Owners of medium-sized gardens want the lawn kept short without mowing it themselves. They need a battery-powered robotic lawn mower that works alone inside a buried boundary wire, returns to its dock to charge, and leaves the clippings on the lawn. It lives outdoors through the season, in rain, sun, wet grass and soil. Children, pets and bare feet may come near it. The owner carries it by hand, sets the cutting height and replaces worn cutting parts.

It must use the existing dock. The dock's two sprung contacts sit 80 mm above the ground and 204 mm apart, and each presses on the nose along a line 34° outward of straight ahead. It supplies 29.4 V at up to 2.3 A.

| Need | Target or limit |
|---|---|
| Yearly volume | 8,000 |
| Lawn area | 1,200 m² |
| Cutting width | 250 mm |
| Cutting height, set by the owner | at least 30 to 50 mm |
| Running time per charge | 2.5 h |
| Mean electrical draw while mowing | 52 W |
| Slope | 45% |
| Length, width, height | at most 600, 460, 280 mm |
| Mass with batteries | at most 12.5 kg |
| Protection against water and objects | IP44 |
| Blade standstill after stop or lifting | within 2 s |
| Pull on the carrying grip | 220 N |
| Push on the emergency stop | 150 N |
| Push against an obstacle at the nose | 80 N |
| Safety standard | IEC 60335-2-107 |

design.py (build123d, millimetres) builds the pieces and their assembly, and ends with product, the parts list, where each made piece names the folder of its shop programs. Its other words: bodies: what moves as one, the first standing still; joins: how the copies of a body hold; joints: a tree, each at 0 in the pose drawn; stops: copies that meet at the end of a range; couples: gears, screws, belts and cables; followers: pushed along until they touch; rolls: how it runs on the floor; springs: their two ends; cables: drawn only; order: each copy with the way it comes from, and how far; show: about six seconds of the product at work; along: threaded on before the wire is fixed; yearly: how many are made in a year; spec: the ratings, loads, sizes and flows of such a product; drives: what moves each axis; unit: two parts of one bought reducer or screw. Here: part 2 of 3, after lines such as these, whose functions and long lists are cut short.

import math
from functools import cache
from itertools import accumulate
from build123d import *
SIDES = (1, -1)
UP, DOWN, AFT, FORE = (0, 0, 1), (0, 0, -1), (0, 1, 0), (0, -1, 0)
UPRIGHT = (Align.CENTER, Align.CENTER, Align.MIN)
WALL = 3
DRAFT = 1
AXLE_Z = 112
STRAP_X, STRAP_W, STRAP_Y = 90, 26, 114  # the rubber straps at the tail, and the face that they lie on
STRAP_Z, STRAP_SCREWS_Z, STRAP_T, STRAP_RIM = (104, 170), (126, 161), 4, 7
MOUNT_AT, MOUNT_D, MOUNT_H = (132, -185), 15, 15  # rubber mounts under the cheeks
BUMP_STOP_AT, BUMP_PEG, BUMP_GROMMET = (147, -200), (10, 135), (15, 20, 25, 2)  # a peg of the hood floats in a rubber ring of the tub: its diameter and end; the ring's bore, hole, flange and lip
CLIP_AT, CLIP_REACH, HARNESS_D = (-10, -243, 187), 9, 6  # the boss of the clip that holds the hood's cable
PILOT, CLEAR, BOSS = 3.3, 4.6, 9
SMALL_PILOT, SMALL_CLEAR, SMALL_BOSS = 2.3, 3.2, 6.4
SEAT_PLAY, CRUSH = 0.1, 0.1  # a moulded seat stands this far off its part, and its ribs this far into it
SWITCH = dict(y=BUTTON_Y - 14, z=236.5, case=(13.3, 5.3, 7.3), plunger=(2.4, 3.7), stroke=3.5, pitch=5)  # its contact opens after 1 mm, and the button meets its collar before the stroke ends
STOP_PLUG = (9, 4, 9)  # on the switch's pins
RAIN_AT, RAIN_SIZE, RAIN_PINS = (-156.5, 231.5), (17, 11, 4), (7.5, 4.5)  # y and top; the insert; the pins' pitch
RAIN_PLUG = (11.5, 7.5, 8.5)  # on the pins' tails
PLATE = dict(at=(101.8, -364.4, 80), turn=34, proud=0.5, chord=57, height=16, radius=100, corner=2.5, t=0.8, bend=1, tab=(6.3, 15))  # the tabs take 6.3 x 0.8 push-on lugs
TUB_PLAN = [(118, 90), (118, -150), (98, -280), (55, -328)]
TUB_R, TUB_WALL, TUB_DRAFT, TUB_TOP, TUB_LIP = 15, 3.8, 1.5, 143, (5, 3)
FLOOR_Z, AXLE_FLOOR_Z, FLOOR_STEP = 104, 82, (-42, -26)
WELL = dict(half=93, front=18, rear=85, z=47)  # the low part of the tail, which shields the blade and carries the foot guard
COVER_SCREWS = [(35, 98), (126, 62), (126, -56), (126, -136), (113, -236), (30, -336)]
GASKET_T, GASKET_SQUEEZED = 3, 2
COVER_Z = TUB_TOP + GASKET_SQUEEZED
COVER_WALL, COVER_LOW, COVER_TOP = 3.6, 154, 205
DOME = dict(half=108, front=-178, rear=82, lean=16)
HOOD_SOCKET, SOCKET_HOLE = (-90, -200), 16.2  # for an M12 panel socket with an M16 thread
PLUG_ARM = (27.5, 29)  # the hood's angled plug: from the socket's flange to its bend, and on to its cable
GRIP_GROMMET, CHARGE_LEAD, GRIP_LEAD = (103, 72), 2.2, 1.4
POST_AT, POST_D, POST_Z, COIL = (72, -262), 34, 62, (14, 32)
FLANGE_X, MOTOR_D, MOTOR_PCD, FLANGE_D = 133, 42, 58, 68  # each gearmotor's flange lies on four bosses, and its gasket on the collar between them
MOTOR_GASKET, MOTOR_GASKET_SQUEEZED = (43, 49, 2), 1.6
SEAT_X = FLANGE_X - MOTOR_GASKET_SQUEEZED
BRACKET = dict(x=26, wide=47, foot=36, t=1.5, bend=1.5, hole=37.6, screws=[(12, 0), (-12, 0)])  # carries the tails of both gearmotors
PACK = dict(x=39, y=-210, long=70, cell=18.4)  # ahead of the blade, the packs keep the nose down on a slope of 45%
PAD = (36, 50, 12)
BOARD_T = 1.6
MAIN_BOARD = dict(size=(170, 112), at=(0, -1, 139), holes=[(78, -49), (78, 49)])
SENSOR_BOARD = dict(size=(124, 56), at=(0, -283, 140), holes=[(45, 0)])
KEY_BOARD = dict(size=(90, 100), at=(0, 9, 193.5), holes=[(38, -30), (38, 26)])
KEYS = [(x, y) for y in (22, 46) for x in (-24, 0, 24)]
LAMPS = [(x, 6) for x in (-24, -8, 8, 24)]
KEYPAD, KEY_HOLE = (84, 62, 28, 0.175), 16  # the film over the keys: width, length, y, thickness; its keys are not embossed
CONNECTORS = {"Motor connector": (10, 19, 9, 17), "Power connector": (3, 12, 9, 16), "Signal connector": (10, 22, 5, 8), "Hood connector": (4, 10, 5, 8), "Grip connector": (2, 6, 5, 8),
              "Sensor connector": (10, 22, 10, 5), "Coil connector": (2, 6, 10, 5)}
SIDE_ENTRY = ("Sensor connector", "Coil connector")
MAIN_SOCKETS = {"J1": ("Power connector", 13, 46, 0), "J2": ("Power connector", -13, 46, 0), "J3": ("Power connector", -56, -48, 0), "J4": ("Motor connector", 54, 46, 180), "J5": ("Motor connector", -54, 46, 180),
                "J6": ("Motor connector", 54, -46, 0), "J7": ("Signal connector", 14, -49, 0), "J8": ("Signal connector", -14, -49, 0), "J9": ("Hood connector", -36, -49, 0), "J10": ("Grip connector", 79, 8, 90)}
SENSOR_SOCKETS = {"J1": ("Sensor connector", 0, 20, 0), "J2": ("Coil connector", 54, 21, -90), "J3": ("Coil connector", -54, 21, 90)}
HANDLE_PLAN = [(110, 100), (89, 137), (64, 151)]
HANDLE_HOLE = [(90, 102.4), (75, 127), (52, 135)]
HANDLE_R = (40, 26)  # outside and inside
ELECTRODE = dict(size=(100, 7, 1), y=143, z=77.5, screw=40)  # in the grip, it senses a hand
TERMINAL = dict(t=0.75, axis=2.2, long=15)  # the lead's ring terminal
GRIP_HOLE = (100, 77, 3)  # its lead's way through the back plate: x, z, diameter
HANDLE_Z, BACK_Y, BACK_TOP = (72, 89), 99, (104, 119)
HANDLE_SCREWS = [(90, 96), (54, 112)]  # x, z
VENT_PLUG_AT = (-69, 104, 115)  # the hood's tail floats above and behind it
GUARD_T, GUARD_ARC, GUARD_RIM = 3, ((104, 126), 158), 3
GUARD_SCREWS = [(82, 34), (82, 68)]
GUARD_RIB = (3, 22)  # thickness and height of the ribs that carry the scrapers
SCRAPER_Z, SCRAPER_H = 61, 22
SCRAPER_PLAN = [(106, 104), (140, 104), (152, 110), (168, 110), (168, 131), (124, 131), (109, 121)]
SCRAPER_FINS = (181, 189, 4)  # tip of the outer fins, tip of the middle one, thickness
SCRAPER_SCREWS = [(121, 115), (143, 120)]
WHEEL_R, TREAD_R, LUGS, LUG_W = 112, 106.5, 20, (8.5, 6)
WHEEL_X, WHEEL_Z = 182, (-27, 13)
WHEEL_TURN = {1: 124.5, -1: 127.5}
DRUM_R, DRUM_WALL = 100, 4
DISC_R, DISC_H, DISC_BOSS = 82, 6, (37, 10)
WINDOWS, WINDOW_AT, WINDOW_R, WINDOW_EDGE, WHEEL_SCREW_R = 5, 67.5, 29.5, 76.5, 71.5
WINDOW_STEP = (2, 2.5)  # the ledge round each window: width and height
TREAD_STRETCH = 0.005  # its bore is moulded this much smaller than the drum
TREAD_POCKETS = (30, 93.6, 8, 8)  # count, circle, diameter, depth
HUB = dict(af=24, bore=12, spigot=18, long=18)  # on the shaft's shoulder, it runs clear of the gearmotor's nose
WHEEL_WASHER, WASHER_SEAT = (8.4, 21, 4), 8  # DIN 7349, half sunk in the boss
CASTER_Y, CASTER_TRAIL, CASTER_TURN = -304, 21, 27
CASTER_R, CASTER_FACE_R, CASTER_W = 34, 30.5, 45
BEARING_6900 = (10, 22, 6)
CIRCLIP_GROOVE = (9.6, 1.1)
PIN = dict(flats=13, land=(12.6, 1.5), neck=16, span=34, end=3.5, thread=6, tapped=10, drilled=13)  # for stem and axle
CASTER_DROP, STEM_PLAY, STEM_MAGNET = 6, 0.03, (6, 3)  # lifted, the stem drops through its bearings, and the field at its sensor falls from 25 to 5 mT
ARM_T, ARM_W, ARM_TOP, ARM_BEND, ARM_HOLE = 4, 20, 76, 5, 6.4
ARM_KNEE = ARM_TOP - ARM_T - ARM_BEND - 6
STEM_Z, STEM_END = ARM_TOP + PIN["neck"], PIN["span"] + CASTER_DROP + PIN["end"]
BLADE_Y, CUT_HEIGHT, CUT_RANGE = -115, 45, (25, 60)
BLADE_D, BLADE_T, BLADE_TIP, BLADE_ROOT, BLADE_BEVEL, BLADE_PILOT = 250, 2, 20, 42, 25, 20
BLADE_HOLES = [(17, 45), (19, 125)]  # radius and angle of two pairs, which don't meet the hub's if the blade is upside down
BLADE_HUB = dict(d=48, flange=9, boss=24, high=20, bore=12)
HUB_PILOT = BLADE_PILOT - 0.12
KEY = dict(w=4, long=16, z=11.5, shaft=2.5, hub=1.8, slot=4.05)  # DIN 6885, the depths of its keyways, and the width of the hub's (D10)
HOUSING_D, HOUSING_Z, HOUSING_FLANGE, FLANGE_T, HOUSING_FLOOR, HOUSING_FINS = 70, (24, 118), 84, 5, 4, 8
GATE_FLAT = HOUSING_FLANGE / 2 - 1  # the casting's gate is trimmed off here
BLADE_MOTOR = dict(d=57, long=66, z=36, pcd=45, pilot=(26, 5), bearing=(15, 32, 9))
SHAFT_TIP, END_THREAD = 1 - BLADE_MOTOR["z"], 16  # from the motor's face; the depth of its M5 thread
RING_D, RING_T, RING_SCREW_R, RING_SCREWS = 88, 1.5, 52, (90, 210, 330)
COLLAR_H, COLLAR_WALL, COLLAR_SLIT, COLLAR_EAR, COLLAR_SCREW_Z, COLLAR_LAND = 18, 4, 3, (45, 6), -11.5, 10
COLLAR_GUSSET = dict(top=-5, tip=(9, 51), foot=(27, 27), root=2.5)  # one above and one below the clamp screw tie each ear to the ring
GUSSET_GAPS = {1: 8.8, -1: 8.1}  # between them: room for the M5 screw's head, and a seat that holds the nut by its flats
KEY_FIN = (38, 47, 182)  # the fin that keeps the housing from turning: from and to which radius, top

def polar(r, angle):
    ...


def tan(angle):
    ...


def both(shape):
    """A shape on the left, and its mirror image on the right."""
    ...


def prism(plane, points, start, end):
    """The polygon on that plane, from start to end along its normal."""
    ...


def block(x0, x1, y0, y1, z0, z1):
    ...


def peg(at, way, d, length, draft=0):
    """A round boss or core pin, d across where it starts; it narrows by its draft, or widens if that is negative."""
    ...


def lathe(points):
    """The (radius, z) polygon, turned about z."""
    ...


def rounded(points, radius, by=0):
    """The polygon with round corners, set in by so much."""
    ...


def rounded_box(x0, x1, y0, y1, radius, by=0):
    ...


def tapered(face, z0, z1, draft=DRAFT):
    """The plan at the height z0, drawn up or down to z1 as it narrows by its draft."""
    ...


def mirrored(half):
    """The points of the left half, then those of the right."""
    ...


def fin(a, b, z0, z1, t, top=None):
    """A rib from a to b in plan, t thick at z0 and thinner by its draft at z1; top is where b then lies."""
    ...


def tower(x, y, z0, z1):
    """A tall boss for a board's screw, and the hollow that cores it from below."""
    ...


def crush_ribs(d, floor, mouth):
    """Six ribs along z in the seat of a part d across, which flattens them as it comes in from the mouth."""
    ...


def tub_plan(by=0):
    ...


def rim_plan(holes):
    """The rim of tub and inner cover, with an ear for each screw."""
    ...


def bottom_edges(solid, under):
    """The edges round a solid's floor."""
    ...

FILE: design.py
def tub_form(w):
    """The tub as a solid, w under its skin."""
    front, rear = FLOOR_STEP
    side = Face(Wire.make_polygon([(-350, FLOOR_Z + w), (front + w / 2, FLOOR_Z + w), (rear + w / 2, AXLE_FLOOR_Z + w), (110, AXLE_FLOOR_Z + w), (110, 160), (-350, 160)]))
    side = side.fillet_2d(12 + w, side.vertices().sort_by(Axis.X)[2:3])
    side = side.fillet_2d(14 - w, side.vertices().group_by(Axis.Y)[0].sort_by(Axis.X)[:1])
    body = tapered(tub_plan(w), TUB_TOP, 60, TUB_DRAFT) & Solid.extrude(Plane.YZ.offset(-130) * side, (260, 0, 0))
    well = tapered(rounded_box(-WELL["half"], WELL["half"], WELL["front"], WELL["rear"], 8, w), 94, WELL["z"] + w, TUB_DRAFT)
    post = peg((*POST_AT, FLOOR_Z + 8), DOWN, POST_D - 2 * w, FLOOR_Z + 8 - POST_Z - w, 2)
    return body.fillet(5 - w, bottom_edges(body, 120)).fuse(well.fillet(5 - w, bottom_edges(well, 60)), *both(post.fillet(8 - w, bottom_edges(post, 70))))


def motor_screws():
    return [(y, AXLE_Z + z) for y, z in (polar(MOTOR_PCD / 2, 45 + 90 * k) for k in range(4))]


def ring_screws():
    return [polar(RING_SCREW_R, angle) for angle in RING_SCREWS]


def board_screws(board):
    return [(x, y + board["at"][1]) for x, y in mirrored(board["holes"])]


def mount_ear():
    """The left ear of the tub's rim, which carries a rubber mount and the ring of a bump stop."""
    (x, y), (u, v), hole = MOUNT_AT, BUMP_STOP_AT, BUMP_GROMMET[1]
    r = hole / 2 + 4
    with BuildSketch() as ear:
        add(rounded([(x - 40, y + 10), (x + 11, y + 10), (u + r, v + r / 2), (u + r, v - r), (x - 40, v - r)], r - 1))
        with Locations(BUMP_STOP_AT):
            Circle(hole / 2, mode=Mode.SUBTRACT)
    return ear.face()


def make_tub():
    floor, axle_floor, well_floor = FLOOR_Z + TUB_WALL, AXLE_FLOOR_Z + TUB_WALL, WELL["z"] + TUB_WALL
    half, rear = TUB_PLAN[0]
    bore, guide_top = HOUSING_D / 2 + 0.25, CUT_RANGE[0] + HOUSING_Z[1]
    _, outer, width = BEARING_6900
    seat, stem_top = outer / 2 + SEAT_PLAY, STEM_Z + PIN["span"]
    with BuildPart() as tub:
        add(tub_form(0))
        add(tapered(rim_plan(False), TUB_TOP, TUB_TOP - TUB_LIP[1], 0))
        add([peg((x, y, TUB_TOP + GASKET_SQUEEZED), DOWN, BOSS, 16, DRAFT) for x, y in mirrored(COVER_SCREWS)])
        x, y = MOUNT_AT
        add(both(tapered(mount_ear(), TUB_TOP, TUB_TOP - TUB_LIP[1], 0)))
        add(both(fin((x - 22, y + 8.5), (x + 4, y + 8.5), TUB_TOP - 2, TUB_TOP - 24, 2.4, (x - 18, y + 8.5))) + both(fin((x - 24, y - 8.5), (x + 2, y - 8.5), TUB_TOP - 2, TUB_TOP - 24, 2.4, (x - 20, y - 8.5))))
        # a collar with four bosses for each gearmotor
        seats = [peg((half - 3, 0, AXLE_Z), (1, 0, 0), MOTOR_D + 9, SEAT_X - half + 3, DRAFT)] + [peg((half - 3, y, z), (1, 0, 0), BOSS + 0.2, FLANGE_X - half + 3, DRAFT) for y, z in motor_screws()]
        # bosses on the tail for the handle, the straps and the vent
        seats += [peg((x, rear - 3, z), AFT, BOSS + 0.5, BACK_Y - rear + 3, DRAFT) for x, z in HANDLE_SCREWS]
        seats += [peg((STRAP_X, rear - 3, STRAP_SCREWS_Z[0]), AFT, BOSS + 1.6, STRAP_Y - rear + 3, DRAFT)]
        vent_x, vent_y, vent_z = VENT_PLUG_AT
        add([copy for boss in seats for copy in both(boss)] + [peg((vent_x, rear - 3, vent_z), AFT, 13, vent_y - rear + 3, DRAFT)])
        add([peg((x, y, AXLE_FLOOR_Z + 1), DOWN, BOSS, 12.5, DRAFT) for x, y in BRACKET["screws"]])
        add(tub_form(TUB_WALL), mode=Mode.SUBTRACT)

        inside = [peg((x, y + BLADE_Y, floor - 1), UP, BOSS, 13, DRAFT) for x, y in ring_screws()]
        inside += [peg((x, y, well_floor - 1), UP, BOSS, 13, DRAFT) for x, y in mirrored(GUARD_SCREWS)]
        coil = COIL[0] / 2 + SEAT_PLAY
        inside += both(lathe([(coil, 0), (coil + 2.2, 0), (coil + 2.05, 9), (coil, 9)]).fuse(*crush_ribs(COIL[0], 0, 8.8)).moved(Pos(*POST_AT, POST_Z + TUB_WALL - 1)))
        towers = [tower(x, y, (floor if y < 0 else well_floor) - 1, board["at"][2]) for board in (MAIN_BOARD, SENSOR_BOARD) for x, y in board_screws(board)]
        # ribs that pen the packs in, and ribs that stiffen the floor
        side, ahead, behind = PACK["x"] + 2 * PACK["cell"] + 2, PACK["y"] - PACK["long"] / 2 - 2, PACK["y"] + PACK["long"] / 2 + 2
        ribs = [fin((side, ahead + 6), (side, behind + 0.5), floor - 1, floor + 17, 2.8), fin((4, behind), (half - 6.2, behind), floor - 1, floor + 18, 2.8)]
        ribs += [fin((40, BLADE_Y), (half - 2.5, BLADE_Y), floor - 1, floor + 12, 2.6), fin((22, BLADE_Y - 32), (22, behind - 0.5), floor - 1, floor + 12, 2.6),
                 fin((11, CASTER_Y + 8), (22, ahead), floor - 1, floor + 11.5, 2.6), fin((13, CASTER_Y), (73.5, CASTER_Y), floor - 1, floor + 14, 2.6)]
        inside += [fin((0, ahead - 0.5), (0, behind + 2), floor - 1, floor + 17, 3.2), fin((-56, ahead), (56, ahead), floor - 1, floor + 18, 2.8)]
        add(inside + [outside for outside, _ in towers] + [copy for rib in ribs for copy in both(rib)])
        with Locations((0, BLADE_Y)):  # the guide of the motor housing, and the fin that keeps it from turning
            add(lathe([(0, floor - 1), (bore + 5.5, floor - 1), (bore + 5.3, floor + 2.5), (bore + 4, floor + 4), (bore + 3.5, guide_top), (0, guide_top)]))
            add(fin((0, -KEY_FIN[0]), (0, -KEY_FIN[1] - 12), floor - 1, KEY_FIN[2], 4, (0, -KEY_FIN[1])))
            add(lathe([(0, FLOOR_Z), (HOUSING_D / 2 + 2.1, FLOOR_Z), (HOUSING_D / 2 + 2.1, FLOOR_Z + 3), (bore, FLOOR_Z + 3), (bore + 0.33, guide_top), (0, guide_top)]), mode=Mode.SUBTRACT)
        with Locations((0, CASTER_Y)):  # the caster's tower, with two seats for 6900 bearings
            add(lathe([(0, STEM_Z), (seat + 2.9, STEM_Z), (seat + 3.2, FLOOR_Z + 1), (seat + 2.8, stem_top), (0, stem_top)]))
            add(lathe([(0, STEM_Z), (seat + 0.4, STEM_Z), (seat, STEM_Z + 0.4), (seat, STEM_Z + width), (seat - 1.2, STEM_Z + width), (seat - 1, stem_top - width), (seat, stem_top - width),
                       (seat, stem_top - 0.4), (seat + 0.4, stem_top), (0, stem_top)]), mode=Mode.SUBTRACT)
            add(crush_ribs(outer, STEM_Z + width + 0.2, STEM_Z + 0.4) + crush_ribs(outer, stem_top - width - 0.2, stem_top - 0.4))

        holes = [peg((x, y, TUB_TOP + GASKET_SQUEEZED), DOWN, PILOT, 14, 0.5) for x, y in COVER_SCREWS]
        holes += [peg((FLANGE_X, y, z), (-1, 0, 0), PILOT, 15.6, 0.5) for y, z in motor_screws()] + [peg((half - 8, 0, AXLE_Z), (1, 0, 0), MOTOR_D + 0.6, 30, -0.5)]
        holes += [peg((x, BACK_Y, z), FORE, PILOT, 11.2, 0.5) for x, z in HANDLE_SCREWS] + [peg((STRAP_X, STRAP_Y, STRAP_SCREWS_Z[0]), FORE, PILOT, 24, 0.5)]
        holes += [peg((x, y, WELL["z"]), UP, PILOT, 13.4, 0.5) for x, y in GUARD_SCREWS] + [peg((*MOUNT_AT, TUB_TOP), DOWN, CLEAR, 5, -1)]
        holes = [copy for hole in holes for copy in both(hole)] + [peg((x, y + BLADE_Y, FLOOR_Z), UP, PILOT, 13.4, 0.5) for x, y in ring_screws()]
        holes += [peg((x, y, axle_floor), DOWN, PILOT, 12.8, 0.5) for x, y in BRACKET["screws"]] + [peg((*GRIP_GROMMET, axle_floor), DOWN, 10, TUB_WALL, DRAFT)]
        holes += [hollow for _, hollow in towers] + [peg((vent_x, vent_y, vent_z), FORE, 7, 8).fuse(peg((vent_x, vent_y - 8, vent_z), FORE, 6, 14, DRAFT))]
        add(holes, mode=Mode.SUBTRACT)
    return tub.part


def make_motor_bracket():
    """A channel; z = 0 is its underside."""
    x, r, t, bend = BRACKET["x"], BRACKET["wide"] / 2, BRACKET["t"], BRACKET["bend"]
    axis = AXLE_Z - AXLE_FLOOR_Z - TUB_WALL
    with BuildPart() as bracket:
        with BuildSketch(Plane.XZ) as section:
            Polygon(*mirrored([(x - t, t), (x - t, axis + r), (x, axis + r), (x, 0)]), align=None)
            fillet(section.vertices().group_by(Axis.Y)[0], t + bend)
            fillet(section.vertices().filter_by_position(Axis.Y, t - 0.1, t + 0.1), bend)
        extrude(amount=r, both=True)
        with BuildSketch(Plane.YZ):
            with Locations((0, axis)):
                Circle(r)
                Rectangle(BRACKET["foot"], axis, align=(Align.CENTER, Align.MAX))
                Circle(BRACKET["hole"] / 2, mode=Mode.SUBTRACT)
        extrude(amount=x, both=True, mode=Mode.INTERSECT)
        with Locations(*BRACKET["screws"]):
            Hole(CLEAR / 2)
    return bracket.part


def make_rim_gasket():
    with BuildPart() as gasket:
        with BuildSketch():
            add(tub_plan(-3))
            add(tub_plan(TUB_WALL - 0.4), mode=Mode.SUBTRACT)
        extrude(amount=GASKET_T)
    return gasket.part


def cover_form(w):
    """The inner cover's raised part as a solid, w under its skin."""
    low = tapered(tub_plan(w), COVER_Z, COVER_LOW - w, 10)
    dome = tapered(rounded_box(-DOME["half"], DOME["half"], DOME["front"], DOME["rear"], 34, w), COVER_Z + 1, COVER_TOP - w, DOME["lean"])
    return low.fillet(4.2 - w, low.faces().sort_by(Axis.Z)[-1].edges()).fuse(dome.fillet(8 - w, dome.faces().sort_by(Axis.Z)[-1].edges()))


def make_inner_cover():
    roof, stop = COVER_TOP - COVER_WALL, CUT_RANGE[1] + HOUSING_Z[1] + FLANGE_T
    board_top = KEY_BOARD["at"][2] + BOARD_T
    with BuildPart() as cover:
        add(tapered(rim_plan(True), COVER_Z, COVER_Z + WALL, 0))
        add(cover_form(0))
        add(cover_form(COVER_WALL), mode=Mode.SUBTRACT)
        add([peg((x, y, roof + 1), DOWN, SMALL_BOSS, roof + 1 - board_top, DRAFT) for x, y in board_screws(KEY_BOARD)])
        add([peg((x, y, board_top), UP, SMALL_PILOT, 8.5, 0.5) for x, y in board_screws(KEY_BOARD)], mode=Mode.SUBTRACT)
        # the motor housing stops against these two ribs at the highest cut
        add(both(fin((HOUSING_FLANGE / 2 - 4, BLADE_Y - 12), (HOUSING_FLANGE / 2 - 4, BLADE_Y + 12), roof + 1, stop, 2.8)))
        add([fin((-86, y), (86, y), roof + 1, roof - 7, 2.4) for y in (BLADE_Y - 11, BLADE_Y + 11)])
        add([fin((x, -315 + abs(x) / 2), (x, DOME["front"] + 4), COVER_LOW - 1, COVER_LOW + 5, 2.4) for x in (-42, 0, 42)])
        holes = [peg((x, y, COVER_TOP), DOWN, KEY_HOLE, COVER_WALL, DRAFT) for x, y in KEYS] + [peg((x, y, COVER_TOP), DOWN, 4, COVER_WALL, DRAFT) for x, y in LAMPS]
        add(holes + [peg((*HOOD_SOCKET, COVER_LOW - COVER_WALL), UP, SOCKET_HOLE, COVER_WALL, -DRAFT)], mode=Mode.SUBTRACT)
    return cover.part


def make_keypad_film():
    wide, long, _, thick = KEYPAD
    with BuildPart() as film:
        with BuildSketch():
            RectangleRounded(wide, long, 6)
        extrude(amount=thick)
    return film.part


def make_battery_pad():
    with BuildPart() as pad:
        with BuildSketch():
            RectangleRounded(*PAD[:2], 4)
        extrude(amount=PAD[2])
    return pad.part


def handle_form(w):
    """The handle's loop as a closed solid ring, w under its skin."""
    low, high = HANDLE_Z
    outside = rounded(mirrored([(HANDLE_PLAN[0][0] + 42, BACK_Y - 73), *HANDLE_PLAN[1:]]), HANDLE_R[0], w)
    inside = rounded(mirrored([(HANDLE_HOLE[0][0] + 36, BACK_Y - 56), *HANDLE_HOLE[1:]]), HANDLE_R[1], -w)
    loop = tapered(outside, low, high - w, 3).cut(tapered(inside, high, low - 1, 3))
    return loop.fillet(max(2.5 - w, 0.6), loop.faces().sort_by(Axis.Z)[-1].edges())


def back_face(z):
    """The aft face of the handle's back plate, with its draft."""
    return BACK_Y + WALL + (BACK_TOP[0] - z) * tan(0.6)


def electrode_screws():
    return mirrored([(ELECTRODE["screw"], ELECTRODE["y"], ELECTRODE["z"])])


def make_handle():
    low, high = HANDLE_Z
    wide, narrow = HANDLE_PLAN[0][0], HANDLE_SCREWS[1][0] + 7
    back = [(wide + 0.6, low), (wide - 0.4, high), (wide - 8, BACK_TOP[0]), (narrow + 0.5, BACK_TOP[0]), (narrow, BACK_TOP[1])]
    with BuildPart() as handle:
        add(handle_form(0))
        add(handle_form(WALL), mode=Mode.SUBTRACT)
        split(bisect_by=Plane.XZ.offset(-BACK_Y - 1), keep=Keep.BOTTOM)
        add(prism(Plane.XZ, mirrored(back), -BACK_Y - 5, -BACK_Y) & prism(Plane.YZ, [(0, low), (back_face(high) - 0.2, low), (back_face(high), high - 1), (back_face(130), 130), (0, 130)], -150, 150))
        add([peg((x, y, high - 1), DOWN, SMALL_BOSS, high - 1 - z, DRAFT) for x, y, z in electrode_screws()])
        add(fin(*mirrored([(ELECTRODE["size"][0] / 2 - 1, ELECTRODE["y"])]), high - 1, ELECTRODE["z"], 2))  # backs the electrode
        add([peg(at, UP, SMALL_PILOT, 9.6, 0.5) for at in electrode_screws()], mode=Mode.SUBTRACT)
        add([peg((x, BACK_Y, z), AFT, CLEAR, 4) for x, z in mirrored(HANDLE_SCREWS)] + [peg((GRIP_HOLE[0], BACK_Y, GRIP_HOLE[1]), AFT, GRIP_HOLE[2], 4)], mode=Mode.SUBTRACT)
    return handle.part


def make_grip_electrode():
    long, wide, thick = ELECTRODE["size"]
    with BuildPart() as electrode:
        with BuildSketch():
            RectangleRounded(long, wide, 2)
            with GridLocations(2 * ELECTRODE["screw"], 0, 2, 1):
                Circle(SMALL_CLEAR / 2, mode=Mode.SUBTRACT)
        extrude(amount=thick)
    return electrode.part


def guard_arc(by):
    (x, y), middle = GUARD_ARC
    return Edge.make_three_point_arc((x, y - 1.2 * by), (0, middle - by), (-x, y - 1.2 * by))


def make_foot_guard():
    top, (x, y) = WELL["z"], GUARD_ARC[0]
    wing = SCRAPER_SCREWS[-1][0] + 7
    (thick, high), beside, behind, ahead = GUARD_RIB, WELL["half"] + 2, WELL["rear"] + 2, SCRAPER_PLAN[0][1] - 2
    half = [(x, y), (wing, y), (wing, ahead - 3), (x + 4, behind - 3), (beside + 3, 26)]
    frame = [((beside, 60), (beside, ahead + 1), (beside, ahead + 1)), ((beside, 70), (beside, 30), (beside, 66)), ((60, ahead), (wing - 4, ahead), (wing - 22, ahead)),
             ((beside - 0.5, behind - 0.5), (beside + 15, ahead), (beside + 15, ahead))]
    with BuildPart() as guard:
        with BuildSketch(Plane.XY.offset(top - GUARD_T)) as plan:
            with BuildLine():
                add(guard_arc(0))
                Polyline(*mirrored(half))
            make_face()
            fillet([corner for corner in plan.vertices() if abs(abs(corner.X) - x) > 1], 5)
            with Locations(*mirrored(GUARD_SCREWS)):
                Circle(CLEAR / 2, mode=Mode.SUBTRACT)
        extrude(amount=GUARD_T)
        with BuildSketch(Plane.XY.offset(top)):
            with BuildLine():
                add([guard_arc(0), guard_arc(2.2)])
                for side in SIDES:
                    Line((side * x, y), (side * x, y - 2.64))
            make_face()
        extrude(amount=GUARD_RIM - 0.4)
        add(both(fin((12, behind), (12, WELL["rear"] + 20), top - 1, top + 16, 2.6, (12, WELL["rear"] + 6))))
        # a frame of ribs round the tub's well reaches out to the scrapers, and low ribs run under them to their bosses
        add(fin((-beside, behind), (beside, behind), top - 1, top + high, thick))
        add([copy for a, b, tip in frame for copy in both(fin(a, b, top - 1, top + high, thick, tip))])
        add([copy for u, v in SCRAPER_SCREWS for w in (u - 3, u + 3) for copy in both(fin((w, ahead), (w, y - 2), top - 1, SCRAPER_Z - SCRAPER_H / 2 - 0.3, thick))])
        web = SCRAPER_Z - WALL / 2
        add([peg((u, v, top - 1), UP, BOSS, web - top + 1, DRAFT) for u, v in mirrored(SCRAPER_SCREWS)])
        add([peg((u, v, web), DOWN, PILOT, 13.4, 0.5) for u, v in mirrored(SCRAPER_SCREWS)], mode=Mode.SUBTRACT)
    return guard.part


def make_wheel_scraper():
    """Alike above and below, so that one piece serves both sides."""
    short, long, thick = SCRAPER_FINS
    half, root = SCRAPER_H / 2, SCRAPER_PLAN[3][0]
    fingers = lambda tip: rounded([(root - 2.5, 111.2), (tip, 111.2), (tip, 116 if tip == long else 122), (root + 3, 129.8), (root - 2.5, 129.8)], 2)
    with BuildPart() as scraper:
        add(tapered(rounded(SCRAPER_PLAN, 4), 0, half, 1.5))
        add(tapered(rounded(SCRAPER_PLAN, 4, 2.4), half, WALL / 2, 1.5), mode=Mode.SUBTRACT)
        add([tapered(fingers(short), half - thick, half, 1.5), tapered(fingers(long), 0, thick / 2, 1.5)])
        add(prism(Plane.XZ, [(root + 0.1, thick / 2), (long + 1, thick / 2 - 0.5), (long + 1, half - thick + 0.5), (root + 0.1, half - thick)], -140, -100), mode=Mode.SUBTRACT)
        add(fin((155, 111), (155, 130), 1, half - 1, 2))
        with Locations(*SCRAPER_SCREWS):
            Cylinder(CLEAR / 2, SCRAPER_H, mode=Mode.SUBTRACT)
        mirror(about=Plane.XY)
    return scraper.part


def circuit_board(board, corner=3):
    with BuildPart() as bare:
        with BuildSketch():
            RectangleRounded(*board["size"], corner)
            with Locations(*mirrored(board["holes"])):
                Circle(SMALL_CLEAR / 2, mode=Mode.SUBTRACT)
        extrude(amount=BOARD_T)
    return bare.part


def make_main_board():
    return circuit_board(MAIN_BOARD)


def make_sensor_board():
    return circuit_board(SENSOR_BOARD)


def make_keypad_board():
    return circuit_board(KEY_BOARD)


# ---------------------------------------------------------------- wheels

def hexagon(across_flats):
    return Face(Wire.make_polygon([(*polar(across_flats / math.sqrt(3), 60 * k), 0) for k in range(6)]))


def wheel_screws():
    return [polar(WHEEL_SCREW_R, 360 / WINDOWS * k) for k in range(WINDOWS)]


def make_wheel_drum():
    inner, wall = WHEEL_Z[0], DRUM_WALL
    pockets, pocket_r, pocket_d, _ = TREAD_POCKETS
    hub_end = -wall - HUB["long"]
    with BuildPart() as drum:
        with BuildSketch(Plane.XZ):
            Polygon((HUB["spigot"] / 2 + 0.1, 0), (DRUM_R - 0.6, 0), (DRUM_R, -0.6), (DRUM_R + 0.45, inner), (DRUM_R + 0.9 - wall, inner), (DRUM_R - wall, -wall), (HUB["spigot"] / 2 + 0.1, -wall), align=None)
        revolve(axis=Axis.Z)
        add(tapered(hexagon(HUB["af"] + 7.6), -1, hub_end, 0.6))
        with PolarLocations(0, 2 * WINDOWS):
            add(fin((13, 0), (DRUM_R - 2, 0), -1, hub_end + 3, 2.8))
        add([peg((x, y, -1), DOWN, BOSS, 15, DRAFT) for x, y in wheel_screws()])
        add(tapered(hexagon(HUB["af"] + 0.45), hub_end - 1, -wall, 0.5), mode=Mode.SUBTRACT)
        add(peg((0, 0, 0), DOWN, HUB["spigot"] + 0.2, wall + 1), mode=Mode.SUBTRACT)
        add([peg((x, y, 0), DOWN, PILOT, 14.4, 0.5) for x, y in wheel_screws()], mode=Mode.SUBTRACT)
        with PolarLocations(pocket_r, pockets // 3):  # pegs that drive the tread
            add(lathe([(pocket_d / 2 - 0.1, -0.5), (pocket_d / 2 - 0.3, 5), (pocket_d / 2 - 2.2, 5), (pocket_d / 2 - 2.4, -0.5)]))
    return drum.part


def window(by, z):
    with BuildSketch(Plane.XY.offset(z)) as outline:
        with Locations((WINDOW_AT, 0)):
            Circle(WINDOW_R + by)
        Circle(WINDOW_EDGE + by, mode=Mode.INTERSECT)
        fillet(outline.vertices().filter_by(lambda corner: abs(corner.Y) > 1), 3 + by)
    return outline.sketch.face().outer_wire()


def make_wheel_disc():
    (boss_d, boss_h), (step, step_z) = DISC_BOSS, WINDOW_STEP
    bore, sunk, under = HUB["spigot"] / 2 + 0.1, WHEEL_WASHER[1] / 2 + 0.2, DISC_H - WALL
    with BuildPart() as disc:
        with BuildSketch(Plane.XZ) as half:
            Polygon((bore, 0), (bore + 3, 0), (bore + 3.2, boss_h - WALL), (boss_d / 2 - WALL, boss_h - WALL), (boss_d / 2 - WALL + 0.3, under), (DISC_R, under), (DISC_R, DISC_H),
                    (boss_d / 2, DISC_H), (boss_d / 2 - 0.3, boss_h), (sunk + 0.1, boss_h), (sunk, WASHER_SEAT), (bore + 0.14, WASHER_SEAT), align=None)
            fillet(half.vertices().group_by(Axis.Y)[-1].sort_by(Axis.X)[-1], 1.2)
        revolve(axis=Axis.Z)
        with PolarLocations(0, WINDOWS, 180 / WINDOWS):
            add(Solid.make_loft([window(1.8, under + 0.5), window(1.6, 0)]))
            add([Solid.make_loft([window(0, DISC_H), window(-0.4, step_z)]), Solid.make_loft([window(-step, step_z), window(-step - 0.3, 0)])], mode=Mode.SUBTRACT)
        add([peg((x, y, under + 0.5), DOWN, 13, under + 0.5, 2) for x, y in wheel_screws()])
        add([peg((x, y, DISC_H), DOWN, 10, DISC_H - 2.2, 3).fuse(peg((x, y, 0), UP, CLEAR, 3)) for x, y in wheel_screws()], mode=Mode.SUBTRACT)
    return disc.part


def make_tread():
    inner, outer = WHEEL_Z
    pockets, pocket_r, pocket_d, pocket_h = TREAD_POCKETS
    root, tip = LUG_W
    bore, lip = DRUM_R * (1 - TREAD_STRETCH), DISC_H - WALL + 0.4  # the disc squeezes the lip against the drum
    with BuildPart() as tread:
        with BuildSketch(Plane.XZ) as half:
            Polygon((bore + 0.45, inner), (TREAD_R, inner), (TREAD_R, outer), (DISC_R + 8, outer), (DISC_R + 0.3, DISC_H), (DISC_R + 0.3, lip), (DISC_R - 3, lip),
                    (DISC_R - 3, 0), (bore, 0), align=None)
            fillet(half.vertices().group_by(Axis.Y)[-1].sort_by(Axis.X)[0], 9)
        revolve(axis=Axis.Z)
        with BuildSketch(Plane.XY.offset(inner)):
            with PolarLocations(0, LUGS):
                Polygon((TREAD_R - 1, -root / 2), (WHEEL_R + 0.5, -tip / 2), (WHEEL_R + 0.5, tip / 2), (TREAD_R - 1, root / 2), align=None)
            Circle(WHEEL_R, mode=Mode.INTERSECT)
        extrude(amount=outer - inner)
        with PolarLocations(pocket_r, pockets):
            add(peg((0, 0, 0), UP, pocket_d, pocket_h, 2), mode=Mode.SUBTRACT)
    return tread.part


def make_wheel_hub():
    """From hexagon bar. The broached hexagon takes the gearmotor's shaft."""
    with BuildPart() as hub:
        with BuildSketch():
            add(hexagon(HUB["af"]))
        extrude(amount=HUB["long"])
        Cylinder(HUB["spigot"] / 2, hub_length(), align=UPRIGHT)
        chamfer(hub.edges().group_by(Axis.Z)[-1], 0.5)
        with BuildSketch():
            add(hexagon(HUB["bore"]))
            Circle(HUB["bore"] / 2 + 0.1)
        extrude(amount=hub_length(), mode=Mode.SUBTRACT)
    return hub.part


def hub_length():
    return HUB["long"] + DRUM_WALL + WASHER_SEAT


# ---------------------------------------------------------------- caster

def journal_pin(d, span):
    """A pin that runs in two 6900 bearings, with the groove of a DIN 471 circlip so far from its shoulder."""
    r, groove, slot = d / 2, CIRCLIP_GROOVE[0] / 2, CIRCLIP_GROOVE[1]
    land_d, land_h = PIN["land"]
    with BuildPart() as pin:
        with BuildSketch(Plane.XZ):
            Polygon((0, -land_h), (land_d / 2, -land_h), (land_d / 2, 0), (r, 0), (r, span), (groove, span), (groove, span + slot),
                    (r, span + slot), (r, span + PIN["end"] - 0.6), (r - 0.6, span + PIN["end"]), (0, span + PIN["end"]), align=None)
        revolve(axis=Axis.Z)
        with BuildSketch(Plane.XY.offset(-land_h)):  # a spanner holds it here while the arm's screw is drawn up
            add(hexagon(PIN["flats"]))
        extrude(amount=land_h - PIN["neck"])
        add(tapped((0, 0, -PIN["neck"]), UP, PIN["thread"], PIN["tapped"], PIN["drilled"]), mode=Mode.SUBTRACT)
    return pin.part


def make_caster_pin():
    return journal_pin(BEARING_6900[0], PIN["span"])


def make_caster_stem():
    """It slides in its bearings, and carries the lift sensor's magnet in its end."""
    r, deep = STEM_MAGNET[0] / 2 + 0.05, STEM_MAGNET[1]
    with BuildPart() as stem:
        add(journal_pin(BEARING_6900[0] - STEM_PLAY, PIN["span"] + CASTER_DROP))
        with Locations((0, 0, STEM_END)):
            add(lathe([(0, 0), (r, 0), (r, -deep), (0, -deep - r / tan(70))]), mode=Mode.SUBTRACT)
    return stem.part


def tapped(at, way, d, thread, drilled):
    """A tapped blind hole, with the drill's point."""
    core = d - {5: 0.8, 6: 1}[d]
    return Plane(origin=at, z_dir=way).location * lathe([(0, 0), (d / 2, 0), (d / 2, thread), (core / 2, thread), (core / 2, drilled), (0, drilled + core / 2 / tan(70))])


def arm_x():
    """The inner face of the caster arm's leg."""
    return PIN["span"] / 2 + PIN["neck"]


def make_caster_arm():
    """The stem's axis is z; the leg slants to the axle, which lies at -y."""
    x, r, knee = arm_x(), ARM_W / 2, ARM_KNEE
    with BuildPart() as arm:
        with BuildSketch(Plane.XZ) as section:
            Polygon((-r, ARM_TOP), (x + ARM_T, ARM_TOP), (x + ARM_T, CASTER_R - r), (x, CASTER_R - r), (x, ARM_TOP - ARM_T), (-r, ARM_TOP - ARM_T), align=None)
            fillet([corner for corner in section.vertices() if corner.X == x + ARM_T and corner.Y == ARM_TOP], ARM_T + ARM_BEND)
            fillet([corner for corner in section.vertices() if corner.X == x and corner.Y == ARM_TOP - ARM_T], ARM_BEND)
        extrude(amount=50, both=True)
        with BuildSketch(Plane.YZ):
            with Locations((0, knee), (-CASTER_TRAIL, CASTER_R)):
                Circle(r)
            with Locations(((-CASTER_TRAIL) / 2, (knee + CASTER_R) / 2)):
                Rectangle(math.hypot(CASTER_TRAIL, knee - CASTER_R), ARM_W, rotation=math.degrees(math.atan2(knee - CASTER_R, CASTER_TRAIL)))
            with Locations((0, knee)):
                Rectangle(ARM_W, 30, align=(Align.CENTER, Align.MIN))
            with Locations((-CASTER_TRAIL, CASTER_R)):
                Circle(ARM_HOLE / 2, mode=Mode.SUBTRACT)
        extrude(amount=60, both=True, mode=Mode.INTERSECT)
        with BuildSketch():
            Circle(r)
            Rectangle(60, 100, align=(Align.MIN, Align.CENTER))
            Circle(ARM_HOLE / 2, mode=Mode.SUBTRACT)
        extrude(amount=100, mode=Mode.INTERSECT)
    return arm.part

def make_caster_half():
    """Two alike are welded rim to rim; a pin and a hole in each locate them."""
    half, seat, face = CASTER_W / 2, BEARING_6900[1] / 2 + SEAT_PLAY, PIN["span"] / 2
    shoulder = face - BEARING_6900[2]
    with BuildPart() as shell:
        with BuildSketch(Plane.XZ) as section:
            with BuildLine():
                Polyline((CASTER_FACE_R, half), (seat + 2, half), (seat + 2, half - 1), (seat + 0.43, half - 1), (seat + 0.37, face + 0.4), (seat, face - 0.4), (seat, shoulder), (seat - 1.3, shoulder), (seat - 1.1, 0), (seat + 2.6, 0),
                         (seat + 3, half - WALL), (CASTER_FACE_R - WALL + 0.8, half - WALL))
                TangentArc((CASTER_R - WALL, 0), (CASTER_FACE_R - WALL + 0.8, half - WALL), tangent=(-0.02, 1))
                Line((CASTER_R - WALL, 0), (CASTER_R, 0))
                TangentArc((CASTER_R, 0), (CASTER_FACE_R, half), tangent=(-0.02, 1))
            make_face()
            fillet(section.vertices().group_by(Axis.Y)[-1].sort_by(Axis.X)[-1], 1.5)
        revolve(axis=Axis.Z)
        add(crush_ribs(BEARING_6900[1], shoulder - 0.2, face - 0.4))
        with PolarLocations(0, 6):
            add(fin((seat + 2, 0), (CASTER_FACE_R - 1.5, 0), half - 2, 1, 2, (CASTER_R - 2, 0)))
        for side in SIDES:
            add(peg((side * 22, 0, half - 2), DOWN, 4.4, half - 2, 0.5))
        add(peg((22, 0, 0), DOWN, 2, 2))
        add(peg((-22, 0, 0), UP, 2.1, 3), mode=Mode.SUBTRACT)
    return shell.part


# ---------------------------------------------------------------- cutting unit

def blade_arm():
    """The arm along +x: root and tip of the cutting edge, tip and root of the trailing edge. Seen from above it turns clockwise, which tightens the end screw."""
    tip = math.sqrt((BLADE_D / 2) ** 2 - (BLADE_TIP / 2) ** 2)
    return [polar(BLADE_ROOT, -45), (tip, -BLADE_TIP / 2), (tip, BLADE_TIP / 2), polar(BLADE_ROOT, 45)]


def blade_edge():
    """The bevel's line: from where it runs out of the arm's edge, outward to beyond the tip."""
    root, tip = (Vector(*p) for p in blade_arm()[:2])
    way = (tip - root).normalized()
    return tip - way * 58, tip + way * 8


def blade_screws():
    return [polar(r, angle + turn) for turn in (0, 180) for r, angle in BLADE_HOLES]


def make_blade():
    start, end = blade_edge()
    way = (end - start).normalized()
    across = Plane(origin=start, x_dir=Vector(-way.Y, way.X), z_dir=way)
    with BuildPart() as blade:
        with BuildSketch() as star:
            Polygon(*[Vector(*p).rotate(Axis.Z, 90 * k) for k in range(4) for p in blade_arm()[:3]], align=None)
            fillet([corner for corner in star.vertices() if Vector(corner).length < BLADE_ROOT + 1], 8)
            Circle(BLADE_PILOT / 2, mode=Mode.SUBTRACT)
            with Locations(*blade_screws()):
                Circle(2.75, mode=Mode.SUBTRACT)
        extrude(amount=BLADE_T)
        with PolarLocations(0, 4):
            add(prism(across, [(0, 0), (3 / tan(BLADE_BEVEL), 3), (-1, 3), (-1, 0)], 0, (end - start).length), mode=Mode.SUBTRACT)
    return blade.part


def make_blade_hub():
    r, flange, boss, high = BLADE_HUB["d"] / 2, BLADE_HUB["flange"], BLADE_HUB["boss"] / 2, BLADE_HUB["high"]
    bore, pilot = BLADE_HUB["bore"] / 2, HUB_PILOT / 2
    with BuildPart() as hub:
        with BuildSketch(Plane.XZ):
            Polygon((bore, -BLADE_T), (pilot - 0.3, -BLADE_T), (pilot, 0.3 - BLADE_T), (pilot, 0), (r - 0.4, 0), (r, 0.4), (r, flange - 0.4), (r - 0.4, flange), (boss, flange), (boss, high - 0.4),
                    (boss - 0.4, high), (bore, high), align=None)
        revolve(axis=Axis.Z)
        add([peg((x, y, 0), UP, 5, flange) for x, y in blade_screws()], mode=Mode.SUBTRACT)
        add(block(0, bore + KEY["hub"], -KEY["slot"] / 2, KEY["slot"] / 2, -BLADE_T, high), mode=Mode.SUBTRACT)
    return hub.part


def blade_motor_screws():
    return [polar(BLADE_MOTOR["pcd"] / 2, 45 + 90 * k) for k in range(4)]


def make_motor_housing():
    """The motor lies flat on its floor, whose finned underside stands in the blade's draught. One bore takes the shaft seal below and the motor's pilot above."""
    r, (low, high), seat = HOUSING_D / 2, HOUSING_Z, BLADE_MOTOR["z"]
    bore, under, top = BLADE_MOTOR["pilot"][0] / 2, seat - HOUSING_FLOOR, high + FLANGE_T
    with BuildPart() as housing:
        with BuildSketch(Plane.XZ) as section:
            Polygon((bore + 0.5, low), (bore + 3, low), (bore + 3.5, under), (r - 3.2, under), (r - 2.7, low), (r - 1, low), (r, low + 1), (r, high), (HOUSING_FLANGE / 2, high), (HOUSING_FLANGE / 2 - 0.2, top),
                    (r - 2.2, top), (r - 3.8, seat), (bore, seat), (bore, low + 0.5), align=None)
            fillet(section.vertices().filter_by(lambda corner: under - 0.1 < corner.Y < seat + 0.1 and corner.X > bore + 1), 1)
        revolve(axis=Axis.Z)
        with PolarLocations(0, HOUSING_FINS, 180 / HOUSING_FINS):
            add(prism(Plane.YZ, mirrored([(0.9, low + 1), (1.3, under + 1)]), bore + 2, r - 2))
        add([peg((x, y, under), UP, 4.5, HOUSING_FLOOR) for x, y in blade_motor_screws()], mode=Mode.SUBTRACT)
        add(tapered(rounded_box(-2.2, 2.2, -HOUSING_FLANGE, 0.8 - KEY_FIN[0], 0.6), top, high, 3.5), mode=Mode.SUBTRACT)
        add(prism(Plane.YZ, [(GATE_FLAT, high), (GATE_FLAT + 2, high), (GATE_FLAT + 2, top), (GATE_FLAT - FLANGE_T * tan(DRAFT), top)], -r, r), mode=Mode.SUBTRACT)
    return housing.part


def eared(d, screws):
    """A disc with a round ear for each screw."""
    with BuildSketch() as plan:
        Circle(d / 2)
        for x, y in screws:
            with Locations((x * 0.85, y * 0.85)):
                SlotCenterToCenter(RING_SCREW_R * 0.3, 14, rotation=math.degrees(math.atan2(y, x)))
        fillet([corner for corner in plan.vertices() if abs(Vector(corner).length - d / 2) < 0.01 and abs(corner.Y) > 0.01], 3)
        with Locations(*screws):
            Circle(CLEAR / 2, mode=Mode.SUBTRACT)
    return plan.face()


def make_floor_ring():
    with BuildPart() as ring:
        with BuildSketch():
            add(eared(RING_D, ring_screws()))
            Circle(HOUSING_D / 2 + 0.3, mode=Mode.SUBTRACT)
        extrude(amount=RING_T)
    return ring.part


def nut_plane():
    """The seat of the clamp's nut, on the right ear; the normal points outward."""
    return Plane(origin=(-COLLAR_SLIT / 2 - COLLAR_EAR[1], COLLAR_EAR[0], COLLAR_SCREW_Z), z_dir=(-1, 0, 0), x_dir=FORE)


def collar_slit():
    half = lambda z: COLLAR_SLIT / 2 + (COLLAR_SCREW_Z - z) * tan(0.55)
    return prism(Plane.XZ, mirrored([(half(z), z) for z in (0, -COLLAR_H)]), -100, 0)


def make_height_collar():
    """A slit collar under the floor ring; its top is z = 0."""
    r, (screw_y, ear), (top, tip, foot, root) = HOUSING_D / 2 + 0.05, COLLAR_EAR, COLLAR_GUSSET.values()
    side, reach, lean = COLLAR_SLIT / 2 + ear, foot[0] + 1, tan(0.55)
    with BuildPart() as collar:
        # both ears with their gussets, which have their draft sideways
        add(prism(Plane.XY, [(0, tip[1] + tip[0] * tan(DRAFT)), *mirrored([tip, foot])], top, -COLLAR_H))
        add(prism(Plane.XZ, [(0, top), *mirrored([(reach, top - reach * lean), (reach, 0)])], -60, 0), mode=Mode.SUBTRACT)
        for way, gap in GUSSET_GAPS.items():
            channel = [(way * x, COLLAR_SCREW_Z + up * (gap / 2 + (x - side) * lean)) for up in SIDES for x in (side, reach)[::up]]
            add(prism(Plane.XZ, channel, -60, 0), mode=Mode.SUBTRACT)
        add(tapered(eared(2 * (r + COLLAR_WALL), ring_screws()[1:]), 0, -WALL, 0))
        add(peg((0, 0, -WALL), DOWN, 2 * (r + COLLAR_WALL), COLLAR_H - WALL, DRAFT))
        fillet([edge for edge in collar.edges() if abs(abs(edge.center().X) - side) < 0.01 and r < edge.center().Y < r + COLLAR_WALL], root)
        add(peg((-side, screw_y, COLLAR_SCREW_Z), (1, 0, 0), 5.5, 2 * side), mode=Mode.SUBTRACT)
        # the bore grips by a plain land at the screw's height
        add(lathe([(0, 0), (r + 0.15, 0), (r, COLLAR_SCREW_Z + COLLAR_LAND / 2), (r, COLLAR_SCREW_Z - COLLAR_LAND / 2), (r + 0.4, -COLLAR_H), (0, -COLLAR_H)]), mode=Mode.SUBTRACT)
        add(collar_slit(), mode=Mode.SUBTRACT)
    return collar.part


# ---------------------------------------------------------------- bought parts

def revolved(*points):
    """A part from its (radius, z) section."""
    with BuildPart() as part:
        with BuildSketch(Plane.XZ):
            Polygon(*points, align=None)
        revolve(axis=Axis.Z)
    return part.part


def ring(bore, outside, z0, z1):
    return revolved((bore / 2, z0), (outside / 2, z0), (outside / 2, z1), (bore / 2, z1))


def tapping_screw(d, length, key=None):
    head, high = 0.95 * d, 0.83 * d
    with BuildPart() as screw:
        add(revolved((0, -length), (0.1 * d, -length), (d / 2, 0.8 * d - length), (d / 2, 0), (head, 0), (head, 0.58 * high), (0.62 * d, high), (0, high)))
        with BuildSketch(Plane.XY.offset(high)):
            if key:
                add(hexagon(key))
            else:
                Rectangle(d, 0.22 * d)
                Rectangle(0.22 * d, d)
        extrude(amount=-0.5 * high, mode=Mode.SUBTRACT)
    return screw.part


def socket_screw(d, length, head, high, key, button=False):
    top = [(head / 2, 0.15 * high), (0.45 * head, 0.4 * high), (0.21 * head + 0.3, high)] if button else [(head / 2, 0.9 * high), (head / 2 - 0.1 * high, high)]
    with BuildPart() as screw:
        add(revolved((0, -length), (d / 2 - 0.5, -length), (d / 2, 0.5 - length), (d / 2, 0), (head / 2, 0), *top, (0, high)))
        with BuildSketch(Plane.XY.offset(high)):
            add(hexagon(key))
        extrude(amount=-0.55 * high, mode=Mode.SUBTRACT)
    return screw.part


def lock_nut(d, across_flats, steel, high):
    with BuildPart() as nut:
        with BuildSketch():
            add(hexagon(across_flats))
        extrude(amount=steel)
        Cylinder(0.46 * across_flats, high, align=UPRIGHT)
        Cylinder(d / 2, high, align=UPRIGHT, mode=Mode.SUBTRACT)
    return nut.part


def ball_bearing(bore, outside, width, z=0):
    """Both rings in one, with the groove of the seal on each face."""
    a, b = bore / 2 + (outside - bore) * 0.15, outside / 2 - (outside - bore) * 0.13
    return revolved((bore / 2, z), (a, z), (a, z + 0.4), (b, z + 0.4), (b, z), (outside / 2, z), (outside / 2, z + width), (b, z + width), (b, z + width - 0.4), (a, z + width - 0.4), (a, z + width), (bore / 2, z + width))


def shaft_seal(d, outside, z=0):
    r, h = d / 2, (outside - d) / 2
    return revolved(*[(r + a * h, z + 7 * b) for a, b in ((0.93, 0), (1, 0.1), (1, 0.9), (0.93, 1), (0.76, 1), (0.72, 0.28), (0.36, 0.28), (0.36, 0.9), (0.23, 0.95), (0, 0.72), (0.2, 0.28), (0.22, 0))])


def make_circlip():
    with BuildPart() as clip:
        with BuildSketch():
            with Locations((0, 0.36)):
                Circle(6.24)
            with Locations((0, -5.6)):
                Rectangle(8.4, 4.4)
            Circle(8.1, mode=Mode.INTERSECT)
            Circle(4.8, mode=Mode.SUBTRACT)
            Rectangle(2.4, 12, align=(Align.CENTER, Align.MAX), mode=Mode.SUBTRACT)
            with Locations((-2.7, -6), (2.7, -6)):
                Circle(0.75, mode=Mode.SUBTRACT)
        extrude(amount=1)
    return clip.part


def make_o_ring():
    with BuildPart() as seal:
        Torus(HOUSING_D / 2 + 1.25, 1.25)
    return seal.part


# The wheel gearmotor; z = 0 is the face of its flange, and its shaft points to +z
GEAR = dict(flange=6, nose=25, case=-53, can=-103, cap=-111, stages=(-49, -35, -21), bearing=(15, 32, 9))


def make_gear_flange():
    bore, nose = GEAR["bearing"][1] / 2, GEAR["nose"]
    with BuildPart() as flange:
        add(revolved((bore - 2, -4), (MOTOR_D / 2 - 0.3, -4), (MOTOR_D / 2 + 0.2, -3.5), (MOTOR_D / 2 + 0.2, 0), (FLANGE_D / 2, 0), (FLANGE_D / 2, GEAR["flange"]), (bore + 3, GEAR["flange"]), (bore + 3, nose - 0.5), (bore + 2.5, nose),
                     (13, nose), (13, 17), (bore, 17), (bore, -1), (bore - 2, -1)))
        with PolarLocations(MOTOR_PCD / 2, 4, 45):
            Cylinder(CLEAR / 2, 20, mode=Mode.SUBTRACT)
    return flange.part


def make_gear_case():
    r, end = MOTOR_D / 2, GEAR["case"]
    return revolved((4, end), (r, end), (r, -4), (r - 3.6, -4), (r - 3.6, end + 3), (4, end + 3))


def make_gear_output():
    """Three stages of planets on their carriers, and the shaft with its hexagon and M8 thread."""
    shoulder = WHEEL_X - DRUM_WALL - HUB["long"] - FLANGE_X
    end = shoulder + hub_length() - 1
    with BuildPart() as output:
        add(revolved((0, -13), (16, -13), (16, -6), (7.48, -6), (7.48, shoulder), (0, shoulder)))
        for z in GEAR["stages"]:
            with Locations((0, 0, z)):
                with PolarLocations(10.3, 3):
                    Cylinder(6.9, 8, align=UPRIGHT)
            if z != GEAR["stages"][-1]:
                add(revolved((0, z + 8), (16, z + 8), (16, z + 13), (3.6, z + 13), (3.6, z + 22), (0, z + 22)))
        with BuildSketch(Plane.XY.offset(shoulder)):
            add(hexagon(HUB["bore"] - 0.14))
        extrude(amount=end - shoulder)
        chamfer(output.faces().sort_by(Axis.Z)[-1].edges(), 0.6)
        add(peg((0, 0, end), DOWN, 8, 18), mode=Mode.SUBTRACT)
    return output.part


def make_needle_bearing():
    bore, outside, width = GEAR["bearing"]
    with BuildPart() as bearing:
        add(ring(bore + 5.8, outside, 0, width))
        with Locations((0, 0, 0.5)):
            with PolarLocations(bore / 2 + 1.5, 14):
                Cylinder(1.5, width - 1, align=UPRIGHT)
    return bearing.part


def make_wheel_motor_can():
    r, front, back = MOTOR_D / 2 - 0.1, GEAR["case"], GEAR["can"]
    return revolved((2.6, front), (r, front), (r, back), (2.6, back), (2.6, back + 3), (r - 1.5, back + 3), (r - 1.5, front - 3), (2.6, front - 3))


def make_wheel_motor_rotor():
    front, back = GEAR["case"], GEAR["can"]
    return revolved((0, back), (2.5, back), (2.5, back + 9), (9.5, back + 9), (9.5, front - 9), (2.5, front - 9), (2.5, front + 4), (3.2, front + 4), (3.2, front + 11.5), (0, front + 11.5))


def stator(bore, outside, z0, z1):
    with BuildPart() as stack:
        add(ring(bore, outside, z0, z1))
        with Locations((0, 0, (z0 + z1) / 2)):
            with PolarLocations(bore / 2, 9):
                Box((outside - bore) * 0.7, 1.6, z1 - z0, mode=Mode.SUBTRACT)
    return stack.part


def make_hall_cap():
    return revolved((0, GEAR["cap"]), (18, GEAR["cap"]), (19, GEAR["can"]), (4, GEAR["can"]), (4, GEAR["can"] - 2), (0, GEAR["can"] - 2))


def make_motor_gasket():
    bore, outside, thick = MOTOR_GASKET
    with BuildPart() as gasket:
        with BuildSketch():
            Circle(outside / 2)
            Circle(bore / 2, mode=Mode.SUBTRACT)
        extrude(amount=thick)
    return gasket.part


# The blade motor; z = 0 is its mounting face, and its shaft points down. Two 6002 bearings carry the rotor.
def make_blade_motor_case():
    r, long, (pilot, deep), (shaft, outside, width) = BLADE_MOTOR["d"] / 2, BLADE_MOTOR["long"], BLADE_MOTOR["pilot"], BLADE_MOTOR["bearing"]
    hole, spigot, seat, shield = shaft / 2 + 1, pilot / 2 - 0.02, outside / 2, width + 2
    with BuildPart() as case:
        add(revolved((hole, -deep), (spigot - 0.5, -deep), (spigot, 0.5 - deep), (spigot, 0), (r - 0.5, 0), (r, 0.5), (r, long - 2), (r - 2, long), (0, long), (0, long - 2), (seat, long - 2), (seat, long - shield),
                     (r - 2, long - shield), (r - 2, shield), (seat, shield), (seat, 2), (hole + 3, 2), (hole + 3, 1), (hole, 1)))
        add([peg((x, y, 0), UP, 4, 9) for x, y in blade_motor_screws()], mode=Mode.SUBTRACT)
    return case.part


def key_plane():
    """The floor of the shaft's keyway, from the blade's underside; the normal points outward."""
    return Plane(origin=(BLADE_HUB["bore"] / 2 - KEY["shaft"], 0, KEY["z"]), z_dir=(1, 0, 0), x_dir=UP)


def make_blade_key():
    with BuildPart() as key:
        with BuildSketch():
            SlotOverall(KEY["long"], KEY["w"])
        extrude(amount=KEY["w"])
    return key.part


def make_blade_motor_rotor():
    """The hub is drawn against the shoulder by a screw in the shaft's end."""
    long, shoulder = BLADE_MOTOR["long"], BLADE_T + BLADE_HUB["high"] - BLADE_MOTOR["z"]
    end, journal = BLADE_HUB["bore"] / 2 - 0.01, BLADE_MOTOR["bearing"][0] / 2 - 0.01
    with BuildPart() as rotor:
        add(revolved((0, SHAFT_TIP), (end - 0.5, SHAFT_TIP), (end, SHAFT_TIP + 0.5), (end, shoulder), (journal - 0.3, shoulder), (journal, shoulder + 1), (journal, 15), (13.5, 15), (13.5, long - 15),
                     (journal, long - 15), (journal, long - 2.5), (0, long - 2.5)))
        add(peg((0, 0, SHAFT_TIP), UP, 5, END_THREAD), mode=Mode.SUBTRACT)
        add(Pos(0, 0, -BLADE_MOTOR["z"]) * key_plane().location * make_blade_key(), mode=Mode.SUBTRACT)
    return rotor.part


def make_battery_pack():
    """Four 18650 cells and three on top of them in a sleeve, with the protection board at one end. The cells lie along y; z = 0 is the underside."""
    d = PACK["cell"]
    with BuildPart() as pack:
        with BuildSketch(Plane.XZ):
            Polygon(*mirrored([(1.5 * d, d / 2), (d, d / 2 + d * math.sqrt(0.75))]), align=None)
            offset(amount=d / 2)
        extrude(amount=PACK["long"] / 2, both=True)
    return pack.part


def connector(name):
    """A keyed header with its plug in it; pin 1 is at -x."""
    wide, deep, high = CONNECTORS[name][1:]
    with BuildPart() as pair:
        if name in SIDE_ENTRY:
            with Locations((0, -0.15 * deep)):
                Box(wide, 0.7 * deep, high, align=UPRIGHT)
            with Locations((0, 0, 0.8)):
                Box(wide - 1.6, deep, high - 1.6, align=UPRIGHT)
        else:
            Box(wide, deep, 0.65 * high, align=UPRIGHT)
            Box(wide - 1.6, deep - 1.6, high, align=UPRIGHT)
            with Locations((0, deep / 2, 0.4 * high)):
                Box(3, 2, 0.5 * high, align=UPRIGHT)  # the latch
    return pair.part


def make_grip_grommet():
    bore = GRIP_LEAD / 2 + 0.02
    return revolved((bore, 1.5), (7, 1.5), (7, 0), (5, 0), (5, -TUB_WALL), (5.8, -TUB_WALL), (4.8, -TUB_WALL - 1.5), (bore, -TUB_WALL - 1.5))


def make_bump_stop():
    bore, hole, flange, lip = (size / 2 for size in BUMP_GROMMET)
    return revolved((bore, 2 * lip), (flange, 2 * lip), (flange, 0), (hole, 0), (hole, -TUB_LIP[1]), (flange, -TUB_LIP[1]), (flange, -TUB_LIP[1] - 2 * lip), (bore, -TUB_LIP[1] - 2 * lip))


# The hood's M12 connector; z = 0 is the underside of the inner cover. Its contacts are not drawn
def make_hood_socket():
    return revolved((0, -13), (3.5, -13), (3.5, -9), (7, -9), (7, -3), (10, -3), (10, 0), (9.7, 0), (9.7, -0.9), (8.2, -0.9), (8.2, 0), (8, 0), (8, 10), (6, 10), (6, 1), (0, 1))


def make_hood_socket_nut():
    with BuildPart() as nut:
        with BuildSketch():
            add(hexagon(19))
            Circle(8, mode=Mode.SUBTRACT)
        extrude(amount=3)
    return nut.part


def make_hood_plug():
    """Its ring screws into the socket; the cable leaves toward +x."""
    bend, arm = PLUG_ARM
    with BuildPart() as plug:
        add(revolved((0, 1.5), (6, 1.5), (6, 10), (10, 10), (10, 15.5), (9.5, 15.5), (9.5, bend + 6.5), (6.5, bend + 9.5), (0, bend + 9.5)))
        add(peg((0, 0, bend), (1, 0, 0), 17.4, arm))
    return plug.part


def make_cable_clip():
    """z = 0 is the face of its tab that lies on the boss."""
    r, t = HARNESS_D / 2, 1.2
    with BuildPart() as clip:
        with BuildSketch(Plane.YZ):
            with Locations((-CLIP_REACH, -t)):
                Circle(r + t)
                Rectangle(CLIP_REACH + 4, 2 * t, align=(Align.MIN, Align.CENTER))
                Circle(r, mode=Mode.SUBTRACT)
        extrude(amount=4, both=True)
        Hole(SMALL_CLEAR / 2)
    return clip.part


def make_ring_terminal():
    """z = 0 is the face that lies on the electrode; the lead leaves toward +x."""
    with BuildPart() as terminal:
        with BuildSketch():
            Circle(2.85)
            Rectangle(7, 3, align=(Align.MIN, Align.CENTER))
            Circle(SMALL_CLEAR / 2, mode=Mode.SUBTRACT)
        extrude(amount=TERMINAL["t"])
        add(peg((5, 0, TERMINAL["axis"]), (1, 0, 0), 4.3, TERMINAL["long"] - 5))
    return terminal.part


def switch_pins():
    return [(side * SWITCH["pitch"] / 2, 0, 0) for side in SIDES]


def make_stop_switch():
    """z = 0 is the underside of its case."""
    d, _ = SWITCH["plunger"]
    with BuildPart() as case:
        Box(*SWITCH["case"], align=UPRIGHT)
        add([peg(at, DOWN, 1, 5) for at in switch_pins()])
        add(peg((0, 0, SWITCH["case"][2]), DOWN, d + 0.1, SWITCH["stroke"] + 2), mode=Mode.SUBTRACT)
    return case.part


def make_stop_plunger():
    d, proud = SWITCH["plunger"]
    return revolved((0, -2), (d / 2, -2), (d / 2, proud - 0.4), (d / 2 - 0.4, proud), (0, proud))


def make_stop_plug():
    with BuildPart() as plug:
        Box(*STOP_PLUG, align=(Align.CENTER, Align.CENTER, Align.MAX))
        add([peg(at, DOWN, 0.96, 6) for at in switch_pins()], mode=Mode.SUBTRACT)
    return plug.part


def make_vent_plug():
    """Two barbs hold and seal it; its membrane lies across the passage."""
    return revolved((1.5, -7.5), (3.2, -7.5), (3.8, -5.5), (3.45, -5.5), (3.8, -3), (3.45, -3), (3.45, 0), (6.5, 0), (6.5, 9), (5.5, 10), (2, 10), (2, 8), (0, 8), (0, 7.6), (1.5, 7.6))


def make_caster_cap():
    """Two barbs hold it."""
    return revolved((0, 0), (13, 0), (13, -1), (11.4, -1), (11.4, -1.8), (11.72, -1.8), (11.4, -3.1), (11.7, -3.1), (11.3, -4.5), (10, -4.5), (10, -1), (0, -1))


def make_tower_cap():
    """Stretched over the caster's tower, it shuts the stem's way out of the box. z = 0 is the tower's top."""
    return revolved((13.5, -3.8), (15, -3.8), (15, 12), (0, 12), (0, 10.5), (12.5, 10.5), (12.5, 0), (13.5, 0))


def make_rain_plug():
    """Each lead goes to two of its four contacts."""
    with BuildPart() as plug:
        Box(*RAIN_PLUG, align=(Align.CENTER, Align.CENTER, Align.MAX))
        with GridLocations(*RAIN_PINS, 2, 2):
            Cylinder(0.97, 15, mode=Mode.SUBTRACT)
    return plug.part


def make_push_on_lug():
    with BuildPart() as lug:
        Box(3.2, 8.4, 15, align=(Align.CENTER, Align.CENTER, Align.MAX))
        Box(PLATE["t"] - 0.06, PLATE["tab"][0], 7, align=(Align.CENTER, Align.CENTER, Align.MAX), mode=Mode.SUBTRACT)  # its rolled edges pinch the tab
    return lug.part


# ---------------------------------------------------------------- the mower

def facing(at, way, across=None):
    """The place at that point whose z points that way."""
    return Plane(origin=at, z_dir=way, x_dir=across).location


def on_axle(side, x):
    return facing((side * x, 0, AXLE_Z), (side, 0, 0), AFT)


def wheel_at(side, x=WHEEL_X):
    return on_axle(side, x) * Rot(0, 0, side * WHEEL_TURN[side])


def socket_at(board, x, y, turn):
    return Pos(*board["at"]) * Pos(x, y, BOARD_T) * Rot(0, 0, turn)


def sockets(name):
    return [socket_at(board, *place) for board, table in ((MAIN_BOARD, MAIN_SOCKETS), (SENSOR_BOARD, SENSOR_SOCKETS)) for kind, *place in table.values() if kind == name]


SWIVEL = Pos(0, CASTER_Y, 0) * Rot(0, 0, CASTER_TURN)
CASTER = SWIVEL * facing((0, -CASTER_TRAIL, CASTER_R), (-1, 0, 0), AFT)
CASTER_PINS = [SWIVEL * Pos(0, 0, STEM_Z), CASTER * Pos(0, 0, -PIN["span"] / 2)]
CUTTER = Pos(0, BLADE_Y, CUT_HEIGHT)
COLLAR = Pos(0, BLADE_Y, FLOOR_Z - RING_T)
